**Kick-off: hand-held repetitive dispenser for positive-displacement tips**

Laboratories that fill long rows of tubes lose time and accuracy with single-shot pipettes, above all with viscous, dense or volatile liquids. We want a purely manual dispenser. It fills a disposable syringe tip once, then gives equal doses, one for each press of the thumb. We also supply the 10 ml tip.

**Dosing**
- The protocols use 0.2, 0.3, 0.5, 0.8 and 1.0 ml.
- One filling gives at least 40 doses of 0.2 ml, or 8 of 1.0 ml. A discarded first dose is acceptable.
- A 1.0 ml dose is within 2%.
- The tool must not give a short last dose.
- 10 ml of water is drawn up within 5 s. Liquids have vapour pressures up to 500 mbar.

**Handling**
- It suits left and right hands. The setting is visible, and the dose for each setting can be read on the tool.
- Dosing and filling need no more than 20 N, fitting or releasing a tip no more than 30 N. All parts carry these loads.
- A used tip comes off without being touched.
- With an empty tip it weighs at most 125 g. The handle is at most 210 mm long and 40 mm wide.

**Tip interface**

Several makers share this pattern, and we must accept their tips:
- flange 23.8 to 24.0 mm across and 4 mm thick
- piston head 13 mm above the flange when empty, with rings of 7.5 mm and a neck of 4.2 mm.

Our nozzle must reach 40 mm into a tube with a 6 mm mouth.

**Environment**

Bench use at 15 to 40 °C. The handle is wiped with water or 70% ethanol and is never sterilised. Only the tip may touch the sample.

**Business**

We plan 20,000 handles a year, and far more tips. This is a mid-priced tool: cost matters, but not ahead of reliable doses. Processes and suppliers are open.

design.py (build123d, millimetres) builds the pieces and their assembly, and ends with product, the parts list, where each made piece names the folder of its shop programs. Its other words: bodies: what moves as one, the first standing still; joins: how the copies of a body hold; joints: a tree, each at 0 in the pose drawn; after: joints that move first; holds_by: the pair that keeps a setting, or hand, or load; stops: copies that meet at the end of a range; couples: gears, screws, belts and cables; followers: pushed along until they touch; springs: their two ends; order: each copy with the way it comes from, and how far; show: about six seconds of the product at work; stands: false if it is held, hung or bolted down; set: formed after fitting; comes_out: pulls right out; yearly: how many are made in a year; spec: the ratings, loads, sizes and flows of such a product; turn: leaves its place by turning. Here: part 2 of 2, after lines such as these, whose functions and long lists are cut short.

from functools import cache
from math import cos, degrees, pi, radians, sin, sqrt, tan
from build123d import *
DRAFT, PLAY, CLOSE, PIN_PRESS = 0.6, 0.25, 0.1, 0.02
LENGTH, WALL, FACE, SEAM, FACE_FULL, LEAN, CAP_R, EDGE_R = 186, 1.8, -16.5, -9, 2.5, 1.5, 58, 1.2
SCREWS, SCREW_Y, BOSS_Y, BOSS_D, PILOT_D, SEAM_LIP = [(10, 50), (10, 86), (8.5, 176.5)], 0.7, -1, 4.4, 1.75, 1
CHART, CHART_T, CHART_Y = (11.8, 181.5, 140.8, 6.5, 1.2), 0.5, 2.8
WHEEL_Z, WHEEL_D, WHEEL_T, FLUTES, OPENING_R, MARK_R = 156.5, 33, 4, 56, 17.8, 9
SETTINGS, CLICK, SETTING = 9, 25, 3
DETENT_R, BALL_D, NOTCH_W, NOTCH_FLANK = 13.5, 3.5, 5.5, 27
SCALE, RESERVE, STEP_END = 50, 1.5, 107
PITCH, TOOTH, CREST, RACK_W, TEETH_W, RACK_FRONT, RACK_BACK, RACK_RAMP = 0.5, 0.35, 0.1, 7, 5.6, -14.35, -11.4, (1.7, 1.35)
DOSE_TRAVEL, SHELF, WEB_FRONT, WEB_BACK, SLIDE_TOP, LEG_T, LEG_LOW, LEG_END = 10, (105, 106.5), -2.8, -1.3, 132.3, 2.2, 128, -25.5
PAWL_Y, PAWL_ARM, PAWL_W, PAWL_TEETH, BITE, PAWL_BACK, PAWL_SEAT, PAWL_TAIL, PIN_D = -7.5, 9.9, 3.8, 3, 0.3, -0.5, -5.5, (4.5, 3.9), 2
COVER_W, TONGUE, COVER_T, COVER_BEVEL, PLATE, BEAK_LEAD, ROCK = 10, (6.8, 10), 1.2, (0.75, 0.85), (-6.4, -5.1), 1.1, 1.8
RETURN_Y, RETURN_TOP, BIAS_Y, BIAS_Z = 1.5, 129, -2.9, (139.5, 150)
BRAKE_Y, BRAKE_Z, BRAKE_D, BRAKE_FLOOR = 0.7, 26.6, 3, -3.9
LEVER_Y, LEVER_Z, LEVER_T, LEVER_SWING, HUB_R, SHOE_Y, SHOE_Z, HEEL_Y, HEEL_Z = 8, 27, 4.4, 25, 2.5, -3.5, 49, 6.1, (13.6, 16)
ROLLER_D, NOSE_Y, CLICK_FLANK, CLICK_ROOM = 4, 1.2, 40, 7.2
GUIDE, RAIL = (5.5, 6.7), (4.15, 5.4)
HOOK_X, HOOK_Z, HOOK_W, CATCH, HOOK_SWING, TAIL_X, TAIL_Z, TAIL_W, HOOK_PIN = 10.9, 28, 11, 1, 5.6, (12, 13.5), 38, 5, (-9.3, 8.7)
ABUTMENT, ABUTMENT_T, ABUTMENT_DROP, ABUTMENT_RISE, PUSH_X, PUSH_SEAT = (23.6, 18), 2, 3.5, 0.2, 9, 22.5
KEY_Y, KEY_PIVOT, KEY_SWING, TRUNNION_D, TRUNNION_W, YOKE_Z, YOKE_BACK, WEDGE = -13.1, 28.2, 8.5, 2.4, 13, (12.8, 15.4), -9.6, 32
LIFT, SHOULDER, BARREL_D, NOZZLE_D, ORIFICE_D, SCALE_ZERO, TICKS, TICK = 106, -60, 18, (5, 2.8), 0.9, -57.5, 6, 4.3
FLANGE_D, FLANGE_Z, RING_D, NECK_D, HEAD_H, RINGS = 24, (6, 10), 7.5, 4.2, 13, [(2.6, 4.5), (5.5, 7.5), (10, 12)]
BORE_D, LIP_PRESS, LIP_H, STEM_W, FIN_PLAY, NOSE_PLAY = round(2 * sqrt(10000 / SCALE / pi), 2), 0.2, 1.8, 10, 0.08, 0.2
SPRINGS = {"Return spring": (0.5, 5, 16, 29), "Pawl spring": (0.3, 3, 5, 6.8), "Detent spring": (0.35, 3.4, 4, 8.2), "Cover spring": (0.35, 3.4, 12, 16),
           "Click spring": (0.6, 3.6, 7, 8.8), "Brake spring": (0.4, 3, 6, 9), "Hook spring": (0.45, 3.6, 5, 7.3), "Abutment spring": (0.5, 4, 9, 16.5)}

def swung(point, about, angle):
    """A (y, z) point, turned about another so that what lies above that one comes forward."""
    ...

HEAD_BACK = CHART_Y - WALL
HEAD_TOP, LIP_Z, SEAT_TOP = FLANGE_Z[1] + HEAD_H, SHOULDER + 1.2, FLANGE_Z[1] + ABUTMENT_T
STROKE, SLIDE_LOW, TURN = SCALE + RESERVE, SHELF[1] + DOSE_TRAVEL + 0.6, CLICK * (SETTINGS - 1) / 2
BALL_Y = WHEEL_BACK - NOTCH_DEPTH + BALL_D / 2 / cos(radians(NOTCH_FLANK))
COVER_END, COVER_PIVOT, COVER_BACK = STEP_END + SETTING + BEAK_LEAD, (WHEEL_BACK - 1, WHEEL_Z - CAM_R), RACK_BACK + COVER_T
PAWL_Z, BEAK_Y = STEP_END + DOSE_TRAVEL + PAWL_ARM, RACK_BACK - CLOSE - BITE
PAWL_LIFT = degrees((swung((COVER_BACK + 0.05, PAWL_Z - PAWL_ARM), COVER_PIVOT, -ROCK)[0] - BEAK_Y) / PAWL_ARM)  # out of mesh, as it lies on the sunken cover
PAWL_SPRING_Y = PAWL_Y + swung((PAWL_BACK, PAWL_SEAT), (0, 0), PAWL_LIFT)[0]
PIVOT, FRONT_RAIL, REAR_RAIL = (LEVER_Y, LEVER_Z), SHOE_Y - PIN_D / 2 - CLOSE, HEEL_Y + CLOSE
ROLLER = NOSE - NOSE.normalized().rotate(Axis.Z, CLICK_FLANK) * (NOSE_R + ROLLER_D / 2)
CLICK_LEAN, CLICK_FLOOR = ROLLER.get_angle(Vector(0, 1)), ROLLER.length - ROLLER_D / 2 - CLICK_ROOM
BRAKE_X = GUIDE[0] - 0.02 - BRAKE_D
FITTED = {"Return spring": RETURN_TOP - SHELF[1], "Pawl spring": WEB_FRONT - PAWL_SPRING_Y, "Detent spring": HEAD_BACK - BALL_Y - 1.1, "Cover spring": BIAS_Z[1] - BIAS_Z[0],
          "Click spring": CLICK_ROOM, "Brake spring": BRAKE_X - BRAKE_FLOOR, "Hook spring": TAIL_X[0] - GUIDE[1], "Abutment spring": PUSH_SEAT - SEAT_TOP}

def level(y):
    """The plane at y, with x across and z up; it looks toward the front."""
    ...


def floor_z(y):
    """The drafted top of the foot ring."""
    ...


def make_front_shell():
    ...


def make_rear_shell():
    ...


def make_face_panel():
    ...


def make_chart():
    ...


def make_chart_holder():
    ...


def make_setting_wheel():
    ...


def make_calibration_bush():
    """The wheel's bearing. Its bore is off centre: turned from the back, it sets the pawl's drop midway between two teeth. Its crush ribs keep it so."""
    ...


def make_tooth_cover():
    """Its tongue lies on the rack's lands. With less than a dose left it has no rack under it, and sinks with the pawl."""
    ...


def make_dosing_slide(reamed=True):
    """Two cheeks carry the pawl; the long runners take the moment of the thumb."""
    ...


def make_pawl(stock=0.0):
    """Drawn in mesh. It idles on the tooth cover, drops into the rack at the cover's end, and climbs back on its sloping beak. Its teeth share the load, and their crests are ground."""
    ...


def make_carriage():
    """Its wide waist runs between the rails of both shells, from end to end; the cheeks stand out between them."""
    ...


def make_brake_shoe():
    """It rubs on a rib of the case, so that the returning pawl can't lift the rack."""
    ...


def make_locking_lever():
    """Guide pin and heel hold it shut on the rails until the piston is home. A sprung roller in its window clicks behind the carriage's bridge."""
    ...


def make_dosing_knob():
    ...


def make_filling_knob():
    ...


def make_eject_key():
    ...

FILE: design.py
def make_flange_hook():
    """The right one, about the tip's axis; the left is the same piece turned about z. Its wide, curved nose and long hub keep the tip from rocking."""
    r, seat, nose, (tail_in, tail_out) = FLANGE_D / 2 + 0.05, FLANGE_Z[0] - 0.04, FLANGE_D / 2 - CATCH, TAIL_X
    with BuildPart() as hook:
        with BuildSketch(Plane.XZ):
            Polygon((r, seat), (nose, seat), (nose, seat - 0.7), (r + 0.4, seat - 3), (r + 0.95, seat - 3), (r + 1.2, seat), (r + 1.6, seat + 8), (r + 1.6, HOOK_Z), (r, HOOK_Z), align=None)
        revolve(axis=Axis((-CATCH, 0, 0), (0, 0, 1)))  # so the whole nose leaves the flange at once
        with Locations((HOOK_X, 0, 0)):
            Box(HOOK_X, HOOK_W, 100, mode=Mode.INTERSECT)
        with BuildSketch(Plane.XZ):
            Polygon((r + 0.2, HOOK_Z - 5.5), (r + 0.3, HOOK_Z), (HOOK_X - 1.4, HOOK_Z - 1.7), align=None)
            with Locations((HOOK_X, HOOK_Z)):
                Circle(PIN_D / 2 + 1.3)
        extrude(amount=HOOK_W / 2, both=True, taper=DRAFT)
        with BuildSketch(Plane.XZ):
            Polygon((HOOK_X - 1, HOOK_Z), (tail_out - 0.1, HOOK_Z - 1), (tail_out, TAIL_Z - 2), (tail_out, TAIL_Z + 2), (tail_in, TAIL_Z + 2), (tail_in, TAIL_Z - 2), align=None)
        extrude(amount=TAIL_W / 2, both=True, taper=DRAFT)
        with Locations(Plane((tail_in + 0.5, 0, TAIL_Z), z_dir=(-1, 0, 0))):  # carries the spring, and stops the hook when open
            Cone(1.15, 0.95, FITTED["Hook spring"] + 0.5 - (TAIL_Z - HOOK_Z) * sin(radians(HOOK_SWING)) - 0.07, align=(Align.CENTER, Align.CENTER, Align.MIN))
        with Locations((HOOK_X, 0, HOOK_Z)):
            Cylinder(PIN_D / 2 + 0.04, HOOK_W, rotation=(90, 0, 0), mode=Mode.SUBTRACT)
    return hook.part


def make_abutment():
    (w, d), leg = ABUTMENT, (ABUTMENT[1] - HOOK_W) / 2 - 0.7
    with BuildPart() as abutment:
        with BuildSketch():
            Circle(w / 2 - 0.1)
            with GridLocations(0, d - leg, 1, 2):
                Rectangle(w, leg)
            Circle(STEM_W / 2 + 1, mode=Mode.SUBTRACT)
        extrude(amount=ABUTMENT_T)
        with BuildSketch():  # four legs centre the flange, and land on the foot ring when no tip is in
            with GridLocations(w - leg, d - leg, 2, 2):
                Rectangle(leg, leg)
            Circle(FLANGE_D / 2 + 0.15, mode=Mode.SUBTRACT)
        extrude(amount=floor_z(d / 2) + ABUTMENT_DROP - FLANGE_Z[1], taper=DRAFT)
        with Locations((-PUSH_X, 0, ABUTMENT_T), (PUSH_X, 0, ABUTMENT_T)):  # carry the springs
            Cone(1.4, 1.25, FITTED["Abutment spring"] - 1, align=(Align.CENTER, Align.CENTER, Align.MIN))
    return abutment.part


NOZZLE_BORE = [(NOZZLE_D[0] / 2 - 0.8, SHOULDER + 0.7), (NOZZLE_D[1] / 2 - 0.65, 2.5 - LIFT)]


def make_tip_cylinder():
    r, bore, (root, end), (low, high) = BARREL_D / 2, BORE_D / 2, NOZZLE_D, FLANGE_Z
    with BuildPart() as scale_marks:
        with BuildSketch(level(0)):
            with Locations((0, SCALE_ZERO + SCALE / 2)):
                Rectangle(0.4, SCALE + 0.4)
                with GridLocations(0, SCALE / (TICKS - 1), 1, TICKS):
                    Rectangle(TICK, 0.4, align=(Align.MIN, Align.CENTER))
        extrude(amount=BARREL_D)
        Cylinder(r - 0.15, 2 * LIFT, mode=Mode.SUBTRACT)
    with BuildPart() as cylinder:
        with BuildSketch(Plane.XZ) as wall:
            Polygon((ORIFICE_D / 2, -LIFT), (0.85, -LIFT), (end / 2, 2.5 - LIFT), (root / 2, SHOULDER - 0.4), (r, SHOULDER), (r, low), (FLANGE_D / 2, low),
                    (FLANGE_D / 2, high), (bore + 0.4, high), (bore, high - 2), (bore, SHOULDER + 1.1), *NOZZLE_BORE, align=None)
            Polygon((r + 0.3, high), (r + 0.4, low + 1.3), (FLANGE_D / 2 - 1.3, low + 1.3), (FLANGE_D / 2 - 1.2, high), align=None, mode=Mode.SUBTRACT)  # cores the flange
            fillet([v for v in wall.vertices() if (v.X, v.Y) == (r, SHOULDER)], 1)
            chamfer(wall.vertices().group_by(Axis.X)[-1].sort_by(Axis.Y)[-1], 0.4)
        revolve(axis=Axis.Z)
        add(scale_marks.part, mode=Mode.SUBTRACT)
    return cylinder.part


def make_tip_piston():
    """Nose and face fill the end of the cylinder. A thin lip seals, and fins near it keep the head on the axis."""
    lip, fin, z0, z1, ((root, floor), (end, point)) = (BORE_D + LIP_PRESS) / 2, BORE_D / 2 - FIN_PLAY, LIP_Z, FLANGE_Z[1], NOZZLE_BORE
    crown, fins = z0 + LIP_H + 1.1, z1 - STROKE - 2.5
    with BuildPart() as piston:
        with BuildSketch(Plane.XY.offset(crown - 0.5)):  # cross-ribbed stem
            Rectangle(BORE_D, 1.5)
            Polygon((-0.8, 0), (-0.7, -BORE_D / 2), (0.7, -BORE_D / 2), (0.8, 0), (0.7, BORE_D / 2), (-0.7, BORE_D / 2), align=None)
        extrude(amount=z1 - crown + 0.5)
        with BuildSketch(Plane.XZ):
            Polygon((0, z0), (fin - 0.5, z0), (fin, fins - 3), (fin, fins), (STEM_W / 2, fins + 2), (STEM_W / 2, z1), (0, z1), align=None)
        revolve(axis=Axis.Z, mode=Mode.INTERSECT)
        with BuildSketch(Plane.XZ):  # nose, face, lip and crown
            Polygon((0, point + 0.2), (end - NOSE_PLAY, point + 0.2), (root - NOSE_PLAY, floor + CLOSE), (lip - 1.5, z0 - 0.08), (lip - 1.2, z0 + LIP_H), (lip - 0.7, z0 + LIP_H),
                    (lip - 0.55, z0), (lip - 0.15, z0), (lip, z0 + 0.25), (lip, z0 + 0.5), (lip - 0.25, z0 + LIP_H), (lip - 0.3, crown), (0, crown + 0.2), align=None)
            with Locations((0, z1)):  # ringed head; the top ring's bevel finds the socket
                Rectangle(NECK_D / 2, HEAD_H, align=Align.MIN)
                for low, high, r, bevel in [(0, 1.2, RING_D / 2 - 0.35, 0.05), *[(*ring, RING_D / 2, 0.4 if ring == RINGS[-1] else 0.05) for ring in RINGS]]:
                    Polygon((NECK_D / 2, low - 0.05), (r, low), (r, high - bevel), (r - bevel, high), (NECK_D / 2, high + 0.05), align=None)
        revolve(axis=Axis.Z)
    return piston.part


def make_spring(name):
    wire, outer = SPRINGS[name][:2]
    with BuildPart() as spring:
        with BuildSketch():
            Circle(outer / 2)
            Circle(outer / 2 - wire, mode=Mode.SUBTRACT)
        extrude(amount=FITTED[name])
    return spring.part


def make_pin(length):  # ISO 2338, and ISO 8742 without its grooves
    with BuildPart() as pin:
        Cylinder(PIN_D / 2, length, align=(Align.CENTER, Align.CENTER, Align.MIN))
        chamfer(pin.edges().filter_by(GeomType.CIRCLE), 0.2)
    return pin.part


def make_screw():  # pan head 2.2 x 9.5 for plastics
    with BuildPart() as screw:
        with BuildSketch(Plane.XZ):
            Polygon((0, -9.5), (0.2, -9.5), (1.1, -7.74), (1.1, 0), (2.1, 0), (2.1, 1.06), (1.4, 1.83), (0, 1.83), align=None)
        revolve(axis=Axis.Z)
        with BuildSketch(Plane.XY.offset(1.83)):
            Rectangle(2.2, 0.5)
            Rectangle(0.5, 2.2)
        extrude(amount=-1, mode=Mode.SUBTRACT)
    return screw.part


def make_ball():
    return Solid.make_sphere(BALL_D / 2)


def make_roller():  # DIN 5402
    return Solid.make_cylinder(ROLLER_D / 2, ROLLER_D, Plane.YZ.offset(-ROLLER_D / 2))


def at(x, y, z):
    """A point of the handle, with the nozzle standing on the floor."""
    return [x, y, z + LIFT]


ROLLER_AT, CLICK_SEAT = (at(0, *swung((LEVER_Y, LEVER_Z + r), PIVOT, CLICK_LEAN)) for r in (ROLLER.length, CLICK_FLOOR))
CLICK_END = at(0, *swung((LEVER_Y, LEVER_Z + CLICK_FLOOR + CLICK_ROOM), PIVOT, CLICK_LEAN))

if __name__ == "__main__":
    HANDLE, TO_BACK, TO_RIGHT = Location(at(0, 0, 0)), (-90, 0, 0), (0, 90, 0)
    hook, hook_pin, screw = make_flange_hook(), make_pin(HOOK_PIN[1] - HOOK_PIN[0]), make_screw()
    hook_spring, push_spring = make_spring("Hook spring"), make_spring("Abutment spring")
    assembly = Compound(children=[
        HANDLE * make_rear_shell(),  # Rear shell-1
        HANDLE * make_front_shell(),  # Front shell-1
        HANDLE * make_face_panel(),  # Face panel-1
        Location(at(0, CHART_Y + CHART_T, CHART[2]), (90, 0, 0)) * make_chart(),  # Chart-1
        HANDLE * make_chart_holder(),  # Chart holder-1
        *[Location(at(side * x, SCREW_Y, z), TO_BACK) * screw for x, z in SCREWS for side in (1, -1)],  # Screw
        Location(at(0, 0, WHEEL_Z)) * make_calibration_bush(),  # Calibration bush-1
        Location(at(0, SEAM, WHEEL_Z)) * make_setting_wheel(),  # Setting wheel-1
        Location(at(0, BALL_Y, WHEEL_Z + DETENT_R)) * make_ball(),  # Detent ball-1
        Location(at(0, HEAD_BACK, WHEEL_Z + DETENT_R), (90, 0, 0)) * make_spring("Detent spring"),  # Detent spring-1
        Location(at(0, *swung((0, 0), COVER_PIVOT, -ROCK)), (-ROCK, 0, 0)) * make_tooth_cover(),  # Tooth cover-1
        Location(at(0, BIAS_Y, BIAS_Z[0])) * make_spring("Cover spring"),  # Cover spring-1
        HANDLE * make_dosing_slide(),  # Dosing slide-1
        HANDLE * make_dosing_knob(),  # Dosing knob-1
        Location(at(0, RETURN_Y, SHELF[1])) * make_spring("Return spring"),  # Return spring-1
        Location(at(0, PAWL_Y, PAWL_Z), (PAWL_LIFT, 0, 0)) * make_pawl(),  # Pawl-1
        Location(at(-8, PAWL_Y, PAWL_Z), TO_RIGHT) * make_pin(16),  # Pawl pin-1
        Location(at(0, PAWL_SPRING_Y, PAWL_Z + PAWL_SEAT), TO_BACK) * make_spring("Pawl spring"),  # Pawl spring-1
        HANDLE * make_carriage(),  # Carriage-1
        Location(at(BRAKE_X, BRAKE_Y, BRAKE_Z), TO_RIGHT) * make_brake_shoe(),  # Brake shoe-1
        Location(at(BRAKE_FLOOR, BRAKE_Y, BRAKE_Z), TO_RIGHT) * make_spring("Brake spring"),  # Brake spring-1
        HANDLE * make_locking_lever(),  # Locking lever-1
        Location(ROLLER_AT) * make_roller(),  # Click roller-1
        Location(CLICK_SEAT, (CLICK_LEAN, 0, 0)) * make_spring("Click spring"),  # Click spring-1
        Location(at(-4, *PIVOT), TO_RIGHT) * make_pin(8),  # Lever pin-1
        Location(at(-6, SHOE_Y, SHOE_Z), TO_RIGHT) * make_pin(12),  # Guide pin-1
        HANDLE * make_filling_knob(),  # Filling knob-1
        *[Location(at(0, 0, 0), (0, 0, turn)) * hook for turn in (0, 180)],  # Flange hook
        *[Location(at(side * HOOK_X, HOOK_PIN[0], HOOK_Z), TO_BACK) * hook_pin for side in (1, -1)],  # Hook pin
        *[Location(at(side * GUIDE[1], 0, TAIL_Z), (0, 90 * side, 0)) * hook_spring for side in (1, -1)],  # Hook spring
        Location(at(0, 0, FLANGE_Z[1])) * make_abutment(),  # Abutment-1
        *[Location(at(side * PUSH_X, 0, SEAT_TOP)) * push_spring for side in (1, -1)],  # Abutment spring
        HANDLE * make_eject_key(),  # Eject key-1
        HANDLE * make_tip_cylinder(),  # Tip cylinder-1
        HANDLE * make_tip_piston(),  # Tip piston-1
    ])

WHITE, BLUE, NATURAL, STEEL = "#dde1da plastic", "#2d3a5c plastic", "#e9e9e2 plastic", "stainless steel"
MADE = {"Rear shell": ("PC-ABS", WHITE), "Front shell": ("PC-ABS", WHITE),
        "Dosing knob": ("PC-ABS", BLUE), "Filling knob": ("PC-ABS", BLUE), "Eject key": ("PC-ABS", BLUE),
        "Face panel": ("PC", BLUE), "Chart": ("PET", "white plastic"), "Chart holder": ("PC", "clear"),
        "Setting wheel": ("acetal (POM)", BLUE), "Tooth cover": ("acetal (POM)", NATURAL), "Dosing slide": ("PBT-GF30", WHITE), "Calibration bush": ("PC-ABS", WHITE),
        "Flange hook": ("acetal (POM)", NATURAL), "Abutment": ("acetal (POM)", NATURAL), "Brake shoe": ("acetal (POM)", NATURAL), "Pawl": ("stainless steel 420", STEEL),
        "Carriage": ("PBT-GF30", WHITE), "Locking lever": ("PA6-GF30", "#1d2230 plastic"),
        "Tip cylinder": ("PP medical", "clear"), "Tip piston": ("HDPE", "white plastic"), **{name: ("stainless steel 304", STEEL) for name in SPRINGS}}
X, Y, Z = [1, 0, 0], [0, 1, 0], [0, 0, 1]
FRONT, DOWN = [0, -1, 0], [0, 0, -1]
SIDES = [("right", 1, 1), ("left", -1, 2)]
LIP, ROLL, BRAKE = ["Tip piston-1", "Tip cylinder-1"], ["Click roller-1", "Carriage-1"], ["Brake shoe-1", "Rear shell-1"]
FILLER, HOOK_SPRINGS, PUSH_SPRINGS = ("Filling knob-1", (0, -31, 49.5)), ["Hook spring-1", "Hook spring-2"], ["Abutment spring-1", "Abutment spring-2"]
ACTS = [  # (act, joint, what is gripped and where, what resists, curve), with a film of silicone grease on rails, cams and wedges
    ("swing the locking lever out", "lock", FILLER, ["Click spring-1", ROLL], [[0, 0], [0.2, 6.5], [2.5, 3.5], [5.7, 0], [7, -1.3], [11.5, -1.3], [12, 0.1], [LEVER_SWING, 0.1]]),
    ("tip on", "tip", ("Tip cylinder-1", (BARREL_D / 2, 0, -25)), [*HOOK_SPRINGS, *PUSH_SPRINGS, ["Flange hook-1", "Tip cylinder-1"], ["Flange hook-2", "Tip cylinder-1"]],
     [[30, 0.1], [6.6, 0.1], [6.2, 4.5], [4.6, 6], [4, 1.5], [3.4, 8.5], [0, 18]]),
    ("swing the locking lever in", "lock", FILLER, ["Click spring-1", ROLL], [[LEVER_SWING, 0.1], [12, 0.1], [11.5, 3], [7, 3.3], [5.3, 1], [2.5, -1.3], [0.2, -3.7], [0, 0]]),
    ("volume dial", "set", ("Setting wheel-1", (WHEEL_D / 2, SEAM, WHEEL_Z)), ["Detent spring-1", "Cover spring-1", ["Detent ball-1", "Setting wheel-1"]],
     [[0, 0], [0.3, 30], [8.5, 45], [12.5, 12], [16.5, -9], [24.7, -4], [CLICK, 0]]),
    ("syringe plunger: fill", "fill", FILLER, [LIP, BRAKE, "Brake spring-1", "suction"], [[0, 0], [0.3, 13], [1, 11], [STROKE, 12]]),
    ("dose", "dose", ("Dosing knob-1", (0, -29, 135.8)), ["Return spring-1", LIP, BRAKE, "back pressure"], [[0, 3], [6.9, 6], [7.1, 18.5], [7.5, 17], [DOSE_TRAVEL, 18]]),
    ("syringe plunger: empty", "fill", FILLER, [LIP, BRAKE, "Brake spring-1", "back pressure"], [[STROKE, 0], [STROKE - 0.3, 13.5], [STROKE - 1, 12], [0, 12]]),
    ("tip eject", "eject", ("Eject key-1", (0, -24, 9)), [*HOOK_SPRINGS, ["Eject key-1", "Flange hook-1"], ["Eject key-1", "Flange hook-2"]], [[0, 0], [0.5, 10], [5, 12], [5.5, 7], [KEY_SWING, 8]])]

product = {
    "name": "Manual repetitive dispenser with 10 ml syringe tip",
    "yearly": 20000,  # handles; tips are made in far greater numbers
    "pieces": {
        **{name: {"folder": name.lower().replace(" ", "_"), "material": material, "finish": finish} for name, (material, finish) in MADE.items()},
        "Screw": {"bought": "TAPPING 2.2x9.5", "finish": STEEL}, "Detent ball": {"bought": "BALL 3.5", "finish": STEEL},
        "Pawl pin": {"bought": "ISO2338 2x16", "finish": STEEL}, "Lever pin": {"bought": "ISO2338 2x8", "finish": STEEL}, "Hook pin": {"bought": "ISO2338 2x18", "finish": STEEL},
        "Click roller": {"bought": "cylindrical roller DIN 5402, 4 x 4", "material": "stainless steel 420", "finish": STEEL, "grams": 0.39},
        "Guide pin": {"bought": "centre-grooved pin ISO 8742, 2 x 12", "material": "stainless steel 303", "finish": STEEL, "grams": 0.3}},
    "bodies": {
        "case": ["Rear shell-1"], "wheel": ["Setting wheel-1"], "ball": ["Detent ball-1"], "cover": ["Tooth cover-1"],
        "slide": ["Dosing slide-1", "Dosing knob-1", "Pawl pin-1"], "pawl": ["Pawl-1"], "carriage": ["Carriage-1", "Lever pin-1"], "shoe": ["Brake shoe-1"],
        "lever": ["Locking lever-1", "Filling knob-1", "Guide pin-1"], "roller": ["Click roller-1"], "right hook": ["Flange hook-1"], "left hook": ["Flange hook-2"],
        "abutment": ["Abutment-1"], "key": ["Eject key-1"], "cylinder": ["Tip cylinder-1"], "piston": ["Tip piston-1"]},
    "joins": [["Face panel-1", "Front shell-1", "glue"], ["Chart holder-1", "Rear shell-1", "snap"], ["Calibration bush-1", "Rear shell-1", "press"],
              ["Dosing knob-1", "Dosing slide-1", "snap"], ["Filling knob-1", "Locking lever-1", "snap"],
              ["Pawl pin-1", "Dosing slide-1", "press"], ["Guide pin-1", "Locking lever-1", "press"]],
    "joints": [
        {"name": "set", "type": "hinge", "on": "case", "moves": "wheel", "at": at(0, SEAM, WHEEL_Z), "axis": FRONT, "range": [-TURN, TURN],
         "holds_by": ["Detent ball-1", "Setting wheel-1"]},
        {"name": "detent", "type": "slide", "on": "case", "moves": "ball", "at": at(0, BALL_Y, WHEEL_Z + DETENT_R), "axis": Y, "range": [0, 1.25]},
        {"name": "cover", "type": "turn-slide", "on": "case", "moves": "cover", "at": at(0, *COVER_PIVOT), "axis": Z, "about": X, "range": {"slide": [-2, 2], "turn": [0, ROCK + 0.05]}},
        {"name": "fill", "type": "slide", "on": "case", "moves": "carriage", "at": at(0, 0, LEVER_Z), "axis": Z, "range": [0, STROKE], "holds_by": BRAKE},
        {"name": "brake", "type": "slide", "on": "carriage", "moves": "shoe", "at": at(BRAKE_X, BRAKE_Y, BRAKE_Z), "axis": X, "range": [-0.3, 0.3]},
        {"name": "lock", "type": "hinge", "on": "carriage", "moves": "lever", "at": at(0, *PIVOT), "axis": X, "range": [0, LEVER_SWING],
         "holds_by": ROLL},  # the click holds it shut; open, it lies on its stop; it opens only with the carriage down
        {"name": "click", "type": "slide", "on": "lever", "moves": "roller", "at": ROLLER_AT, "axis": [0, *tuple(-ROLLER.normalized())[:2]], "range": [-0.2, 0.9]},
        {"name": "dose", "type": "slide", "on": "case", "moves": "slide", "at": at(0, WEB_FRONT, PAWL_Z), "axis": DOWN, "range": [0, DOSE_TRAVEL],
         "after": {"fill": STROKE}},  # with less than a dose left, the pawl's ears land on their ledges and block it
        {"name": "pawl", "type": "hinge", "on": "slide", "moves": "pawl", "at": at(0, PAWL_Y, PAWL_Z), "axis": [-1, 0, 0], "range": [PAWL_LIFT - 10, PAWL_LIFT + 3]},
        {"name": "eject", "type": "hinge", "on": "case", "moves": "key", "at": at(0, KEY_Y, KEY_PIVOT), "axis": X, "range": [0, KEY_SWING]},
        *[{"name": f"{hand} hook", "type": "hinge", "on": "case", "moves": f"{hand} hook", "at": at(side * HOOK_X, 0, HOOK_Z), "axis": [0, -side, 0],
           "range": [0, HOOK_SWING]} for hand, side, _ in SIDES],
        {"name": "abutment", "type": "slide", "on": "case", "moves": "abutment", "at": at(0, 0, FLANGE_Z[1]), "axis": Z, "range": [-ABUTMENT_DROP, ABUTMENT_RISE]},
        {"name": "tip", "type": "slide", "on": "case", "moves": "cylinder", "at": at(0, 0, FLANGE_Z[0]), "axis": DOWN, "range": [0, 30], "comes_out": True,
         "after": {"lock": LEVER_SWING, "eject": KEY_SWING}, "holds_by": "hand"},  # the hooks hold it at 0; once they open it drops, or the hand has it
        {"name": "piston", "type": "slide", "on": "cylinder", "moves": "piston", "at": at(0, 0, SHOULDER), "axis": Z, "range": [0, STROKE], "holds_by": LIP}],
    "couples": [{"follows": "cover.slide", "drive": "set", "ratio": PITCH / CLICK, "between": ["Tooth cover-1", "Setting wheel-1"]},
                {"follows": "piston", "drive": "fill", "ratio": 1, "between": ["Tip piston-1", "Locking lever-1"]}],  # a claw in a groove, and only while the lever is shut
    "followers": [
        {"joint": "detent", "between": ["Detent ball-1", "Setting wheel-1"], "toward": -1},
        {"joint": "cover.turn", "between": ["Tooth cover-1", "Carriage-1", "Front shell-1"], "toward": -1},
        {"joint": "pawl", "between": ["Pawl-1", "Tooth cover-1", "Carriage-1", "Front shell-1"], "toward": 1},
        {"joint": "click", "between": ROLL, "toward": -1}, {"joint": "brake", "between": BRAKE, "toward": 1},
        {"joint": "abutment", "between": ["Abutment-1", "Tip cylinder-1"], "toward": -1},
        *[{"joint": f"{hand} hook", "between": [f"Flange hook-{k}", "Eject key-1", "Tip cylinder-1"], "toward": -1} for hand, _, k in SIDES]],
    "stops": [
        {"joint": "fill", "at": 0, "between": ["Carriage-1", "Front shell-1"]}, {"joint": "fill", "at": STROKE, "between": ["Carriage-1", "Rear shell-1"]},
        {"joint": "dose", "at": 0, "between": ["Dosing slide-1", "Front shell-1"]}, {"joint": "dose", "at": DOSE_TRAVEL, "between": ["Dosing slide-1", "Front shell-1"]},
        {"joint": "lock", "at": 0, "between": ["Locking lever-1", "Carriage-1"]}, {"joint": "lock", "at": LEVER_SWING, "between": ["Locking lever-1", "Front shell-1"]},
        {"joint": "eject", "at": 0, "between": ["Eject key-1", "Front shell-1"]}, {"joint": "eject", "at": KEY_SWING, "between": ["Eject key-1", "Rear shell-1"]},
        *[{"joint": "set", "at": end, "between": ["Setting wheel-1", "Tooth cover-1"]} for end in (-TURN, TURN)]],
    "springs": [
        {"copy": "Return spring-1", "from": ["case", at(0, RETURN_Y, SHELF[1])], "to": ["slide", at(0, RETURN_Y, RETURN_TOP)]},
        {"copy": "Pawl spring-1", "from": ["pawl", at(0, PAWL_SPRING_Y, PAWL_Z + PAWL_SEAT)], "to": ["slide", at(0, WEB_FRONT, PAWL_Z + PAWL_SEAT)]},
        {"copy": "Detent spring-1", "from": ["ball", at(0, HEAD_BACK - FITTED["Detent spring"], WHEEL_Z + DETENT_R)], "to": ["case", at(0, HEAD_BACK, WHEEL_Z + DETENT_R)]},
        {"copy": "Cover spring-1", "from": ["cover", at(0, BIAS_Y, BIAS_Z[0])], "to": ["case", at(0, BIAS_Y, BIAS_Z[1])]},
        {"copy": "Brake spring-1", "from": ["carriage", at(BRAKE_FLOOR, BRAKE_Y, BRAKE_Z)], "to": ["shoe", at(BRAKE_X, BRAKE_Y, BRAKE_Z)]},
        {"copy": "Click spring-1", "from": ["lever", CLICK_SEAT], "to": ["roller", CLICK_END]},
        *[{"copy": f"Hook spring-{k}", "from": ["case", at(side * GUIDE[1], 0, TAIL_Z)], "to": [f"{hand} hook", at(side * TAIL_X[0], 0, TAIL_Z)]} for hand, side, k in SIDES],
        *[{"copy": f"Abutment spring-{k}", "from": ["abutment", at(side * PUSH_X, 0, SEAT_TOP)], "to": ["case", at(side * PUSH_X, 0, PUSH_SEAT)]} for _, side, k in SIDES]],
    "order": [
        {"put": ["Rear shell-1"]}, {"put": ["Calibration bush-1"], "from": Y, "travel": 15},  # the bush is set later, just before the chart goes in
        {"put": ["Hook pin-1", "Hook pin-2"], "from": FRONT, "travel": 25},
        {"group": "seat", "steps": [{"put": ["Abutment-1"]}, {"put": PUSH_SPRINGS, "from": Z, "travel": 12}]},
        *[{"group": f"{hand} catch", "steps": [{"put": [f"Flange hook-{k}"]}, {"put": [f"Hook spring-{k}"], "from": [-side, 0, 0], "travel": 8}]} for hand, side, k in SIDES],
        {"put": ["@seat", "@right catch", "@left catch"], "from": FRONT, "travel": 32},
        {"group": "drive", "steps": [{"put": ["Dosing slide-1"]}, {"put": ["Return spring-1"], "from": DOWN, "travel": 15}, {"put": ["Pawl spring-1"], "from": FRONT, "travel": 22},
                                     {"put": ["Pawl-1"], "from": FRONT, "travel": 22}, {"put": ["Pawl pin-1"], "from": X, "travel": 20}]},
        {"put": ["@drive"], "from": FRONT, "travel": 25},
        *[{"put": [copy], "from": FRONT, "travel": 25} for copy in ("Detent spring-1", "Detent ball-1", "Cover spring-1", "Tooth cover-1", "Setting wheel-1")],
        {"group": "clicker", "steps": [{"put": ["Locking lever-1"]}, {"put": ["Click spring-1"], "from": X, "travel": 8}, {"put": ["Click roller-1"], "from": X, "travel": 8}]},
        {"group": "filler", "steps": [{"put": ["Carriage-1"]}, {"put": ["@clicker"], "path": [[0, 3, -1], [0, 38, 0]]}, {"put": ["Lever pin-1", "Guide pin-1"], "from": X, "travel": 16},
                                      {"put": ["Brake spring-1"], "from": X, "travel": 12}, {"put": ["Brake shoe-1"], "from": X, "travel": 6}]},
        *[{"put": [copy], "from": FRONT, "travel": 30} for copy in ("@filler", "Eject key-1", "Front shell-1")],
        {"put": [f"Screw-{k + 1}" for k in range(2 * len(SCREWS))], "from": Y, "travel": 30},
        {"put": ["Dosing knob-1", "Filling knob-1", "Face panel-1"], "from": FRONT, "travel": 15},
        {"put": ["Chart-1"], "from": Y, "travel": 10}, {"put": ["Chart holder-1"], "from": Y, "travel": 12},
        {"group": "tip", "steps": [{"put": ["Tip cylinder-1"]}, {"put": ["Tip piston-1"], "from": Z, "travel": 85}]},
        {"put": ["@tip"], "from": DOWN, "travel": 30}],  # the lever is swung out for this, and the flange spreads the hooks
    "show": [{"move": move, "seconds": seconds} for move, seconds in [
        ({"fill": STROKE}, 1.2),
        *[step for dose, left in ((3, STROKE - 3), (3, STROKE - 6)) for step in (({"dose": DOSE_TRAVEL - dose}, 0.25), ({"dose": DOSE_TRAVEL, "fill": left}, 0.2), ({"dose": 0}, 0.25))],
        ({"set": TURN}, 0.5), ({"dose": DOSE_TRAVEL - 5}, 0.2), ({"dose": DOSE_TRAVEL, "fill": STROKE - 11}, 0.3), ({"dose": 0}, 0.25),
        ({"fill": 0}, 0.8), ({"lock": LEVER_SWING}, 0.4), ({"eject": KEY_SWING}, 0.3), ({"tip": 30}, 0.5)]],
    "stands": False,
    "spec": {
        "size": [36, 81, LENGTH + LIFT], "grams": 108,
        "wetted": ["Tip cylinder-1", "Tip piston-1"], "meets": ["water", "ethanol"], "range_c": [15, 40],
        "flows": [{"of": "water", "bar": 0.5, "in": at(0, 0, 0.5 - LIFT), "out": at(4, 0, LIP_Z + 5), "open": {"fill": STROKE}, "bore": ORIFICE_D - 0.1}],
        "work": [{"drive": "fill", "by": "finger", "out": "piston", "travel": STROKE, "newtons": 10}],
        "loads": [{"joint": "dose", "newtons": 20}, {"joint": "fill", "newtons": 20}, {"joint": "eject", "newtons": 30}],
        "acts": [{"act": act, "joint": joint, "from": curve[0][0], "to": curve[-1][0], "grip": grip, "at": at(*point), "hold": "Rear shell-1", "by": by, "curve": curve, "source": "worked"}
                 for act, joint, (grip, point), by, curve in ACTS]},
}
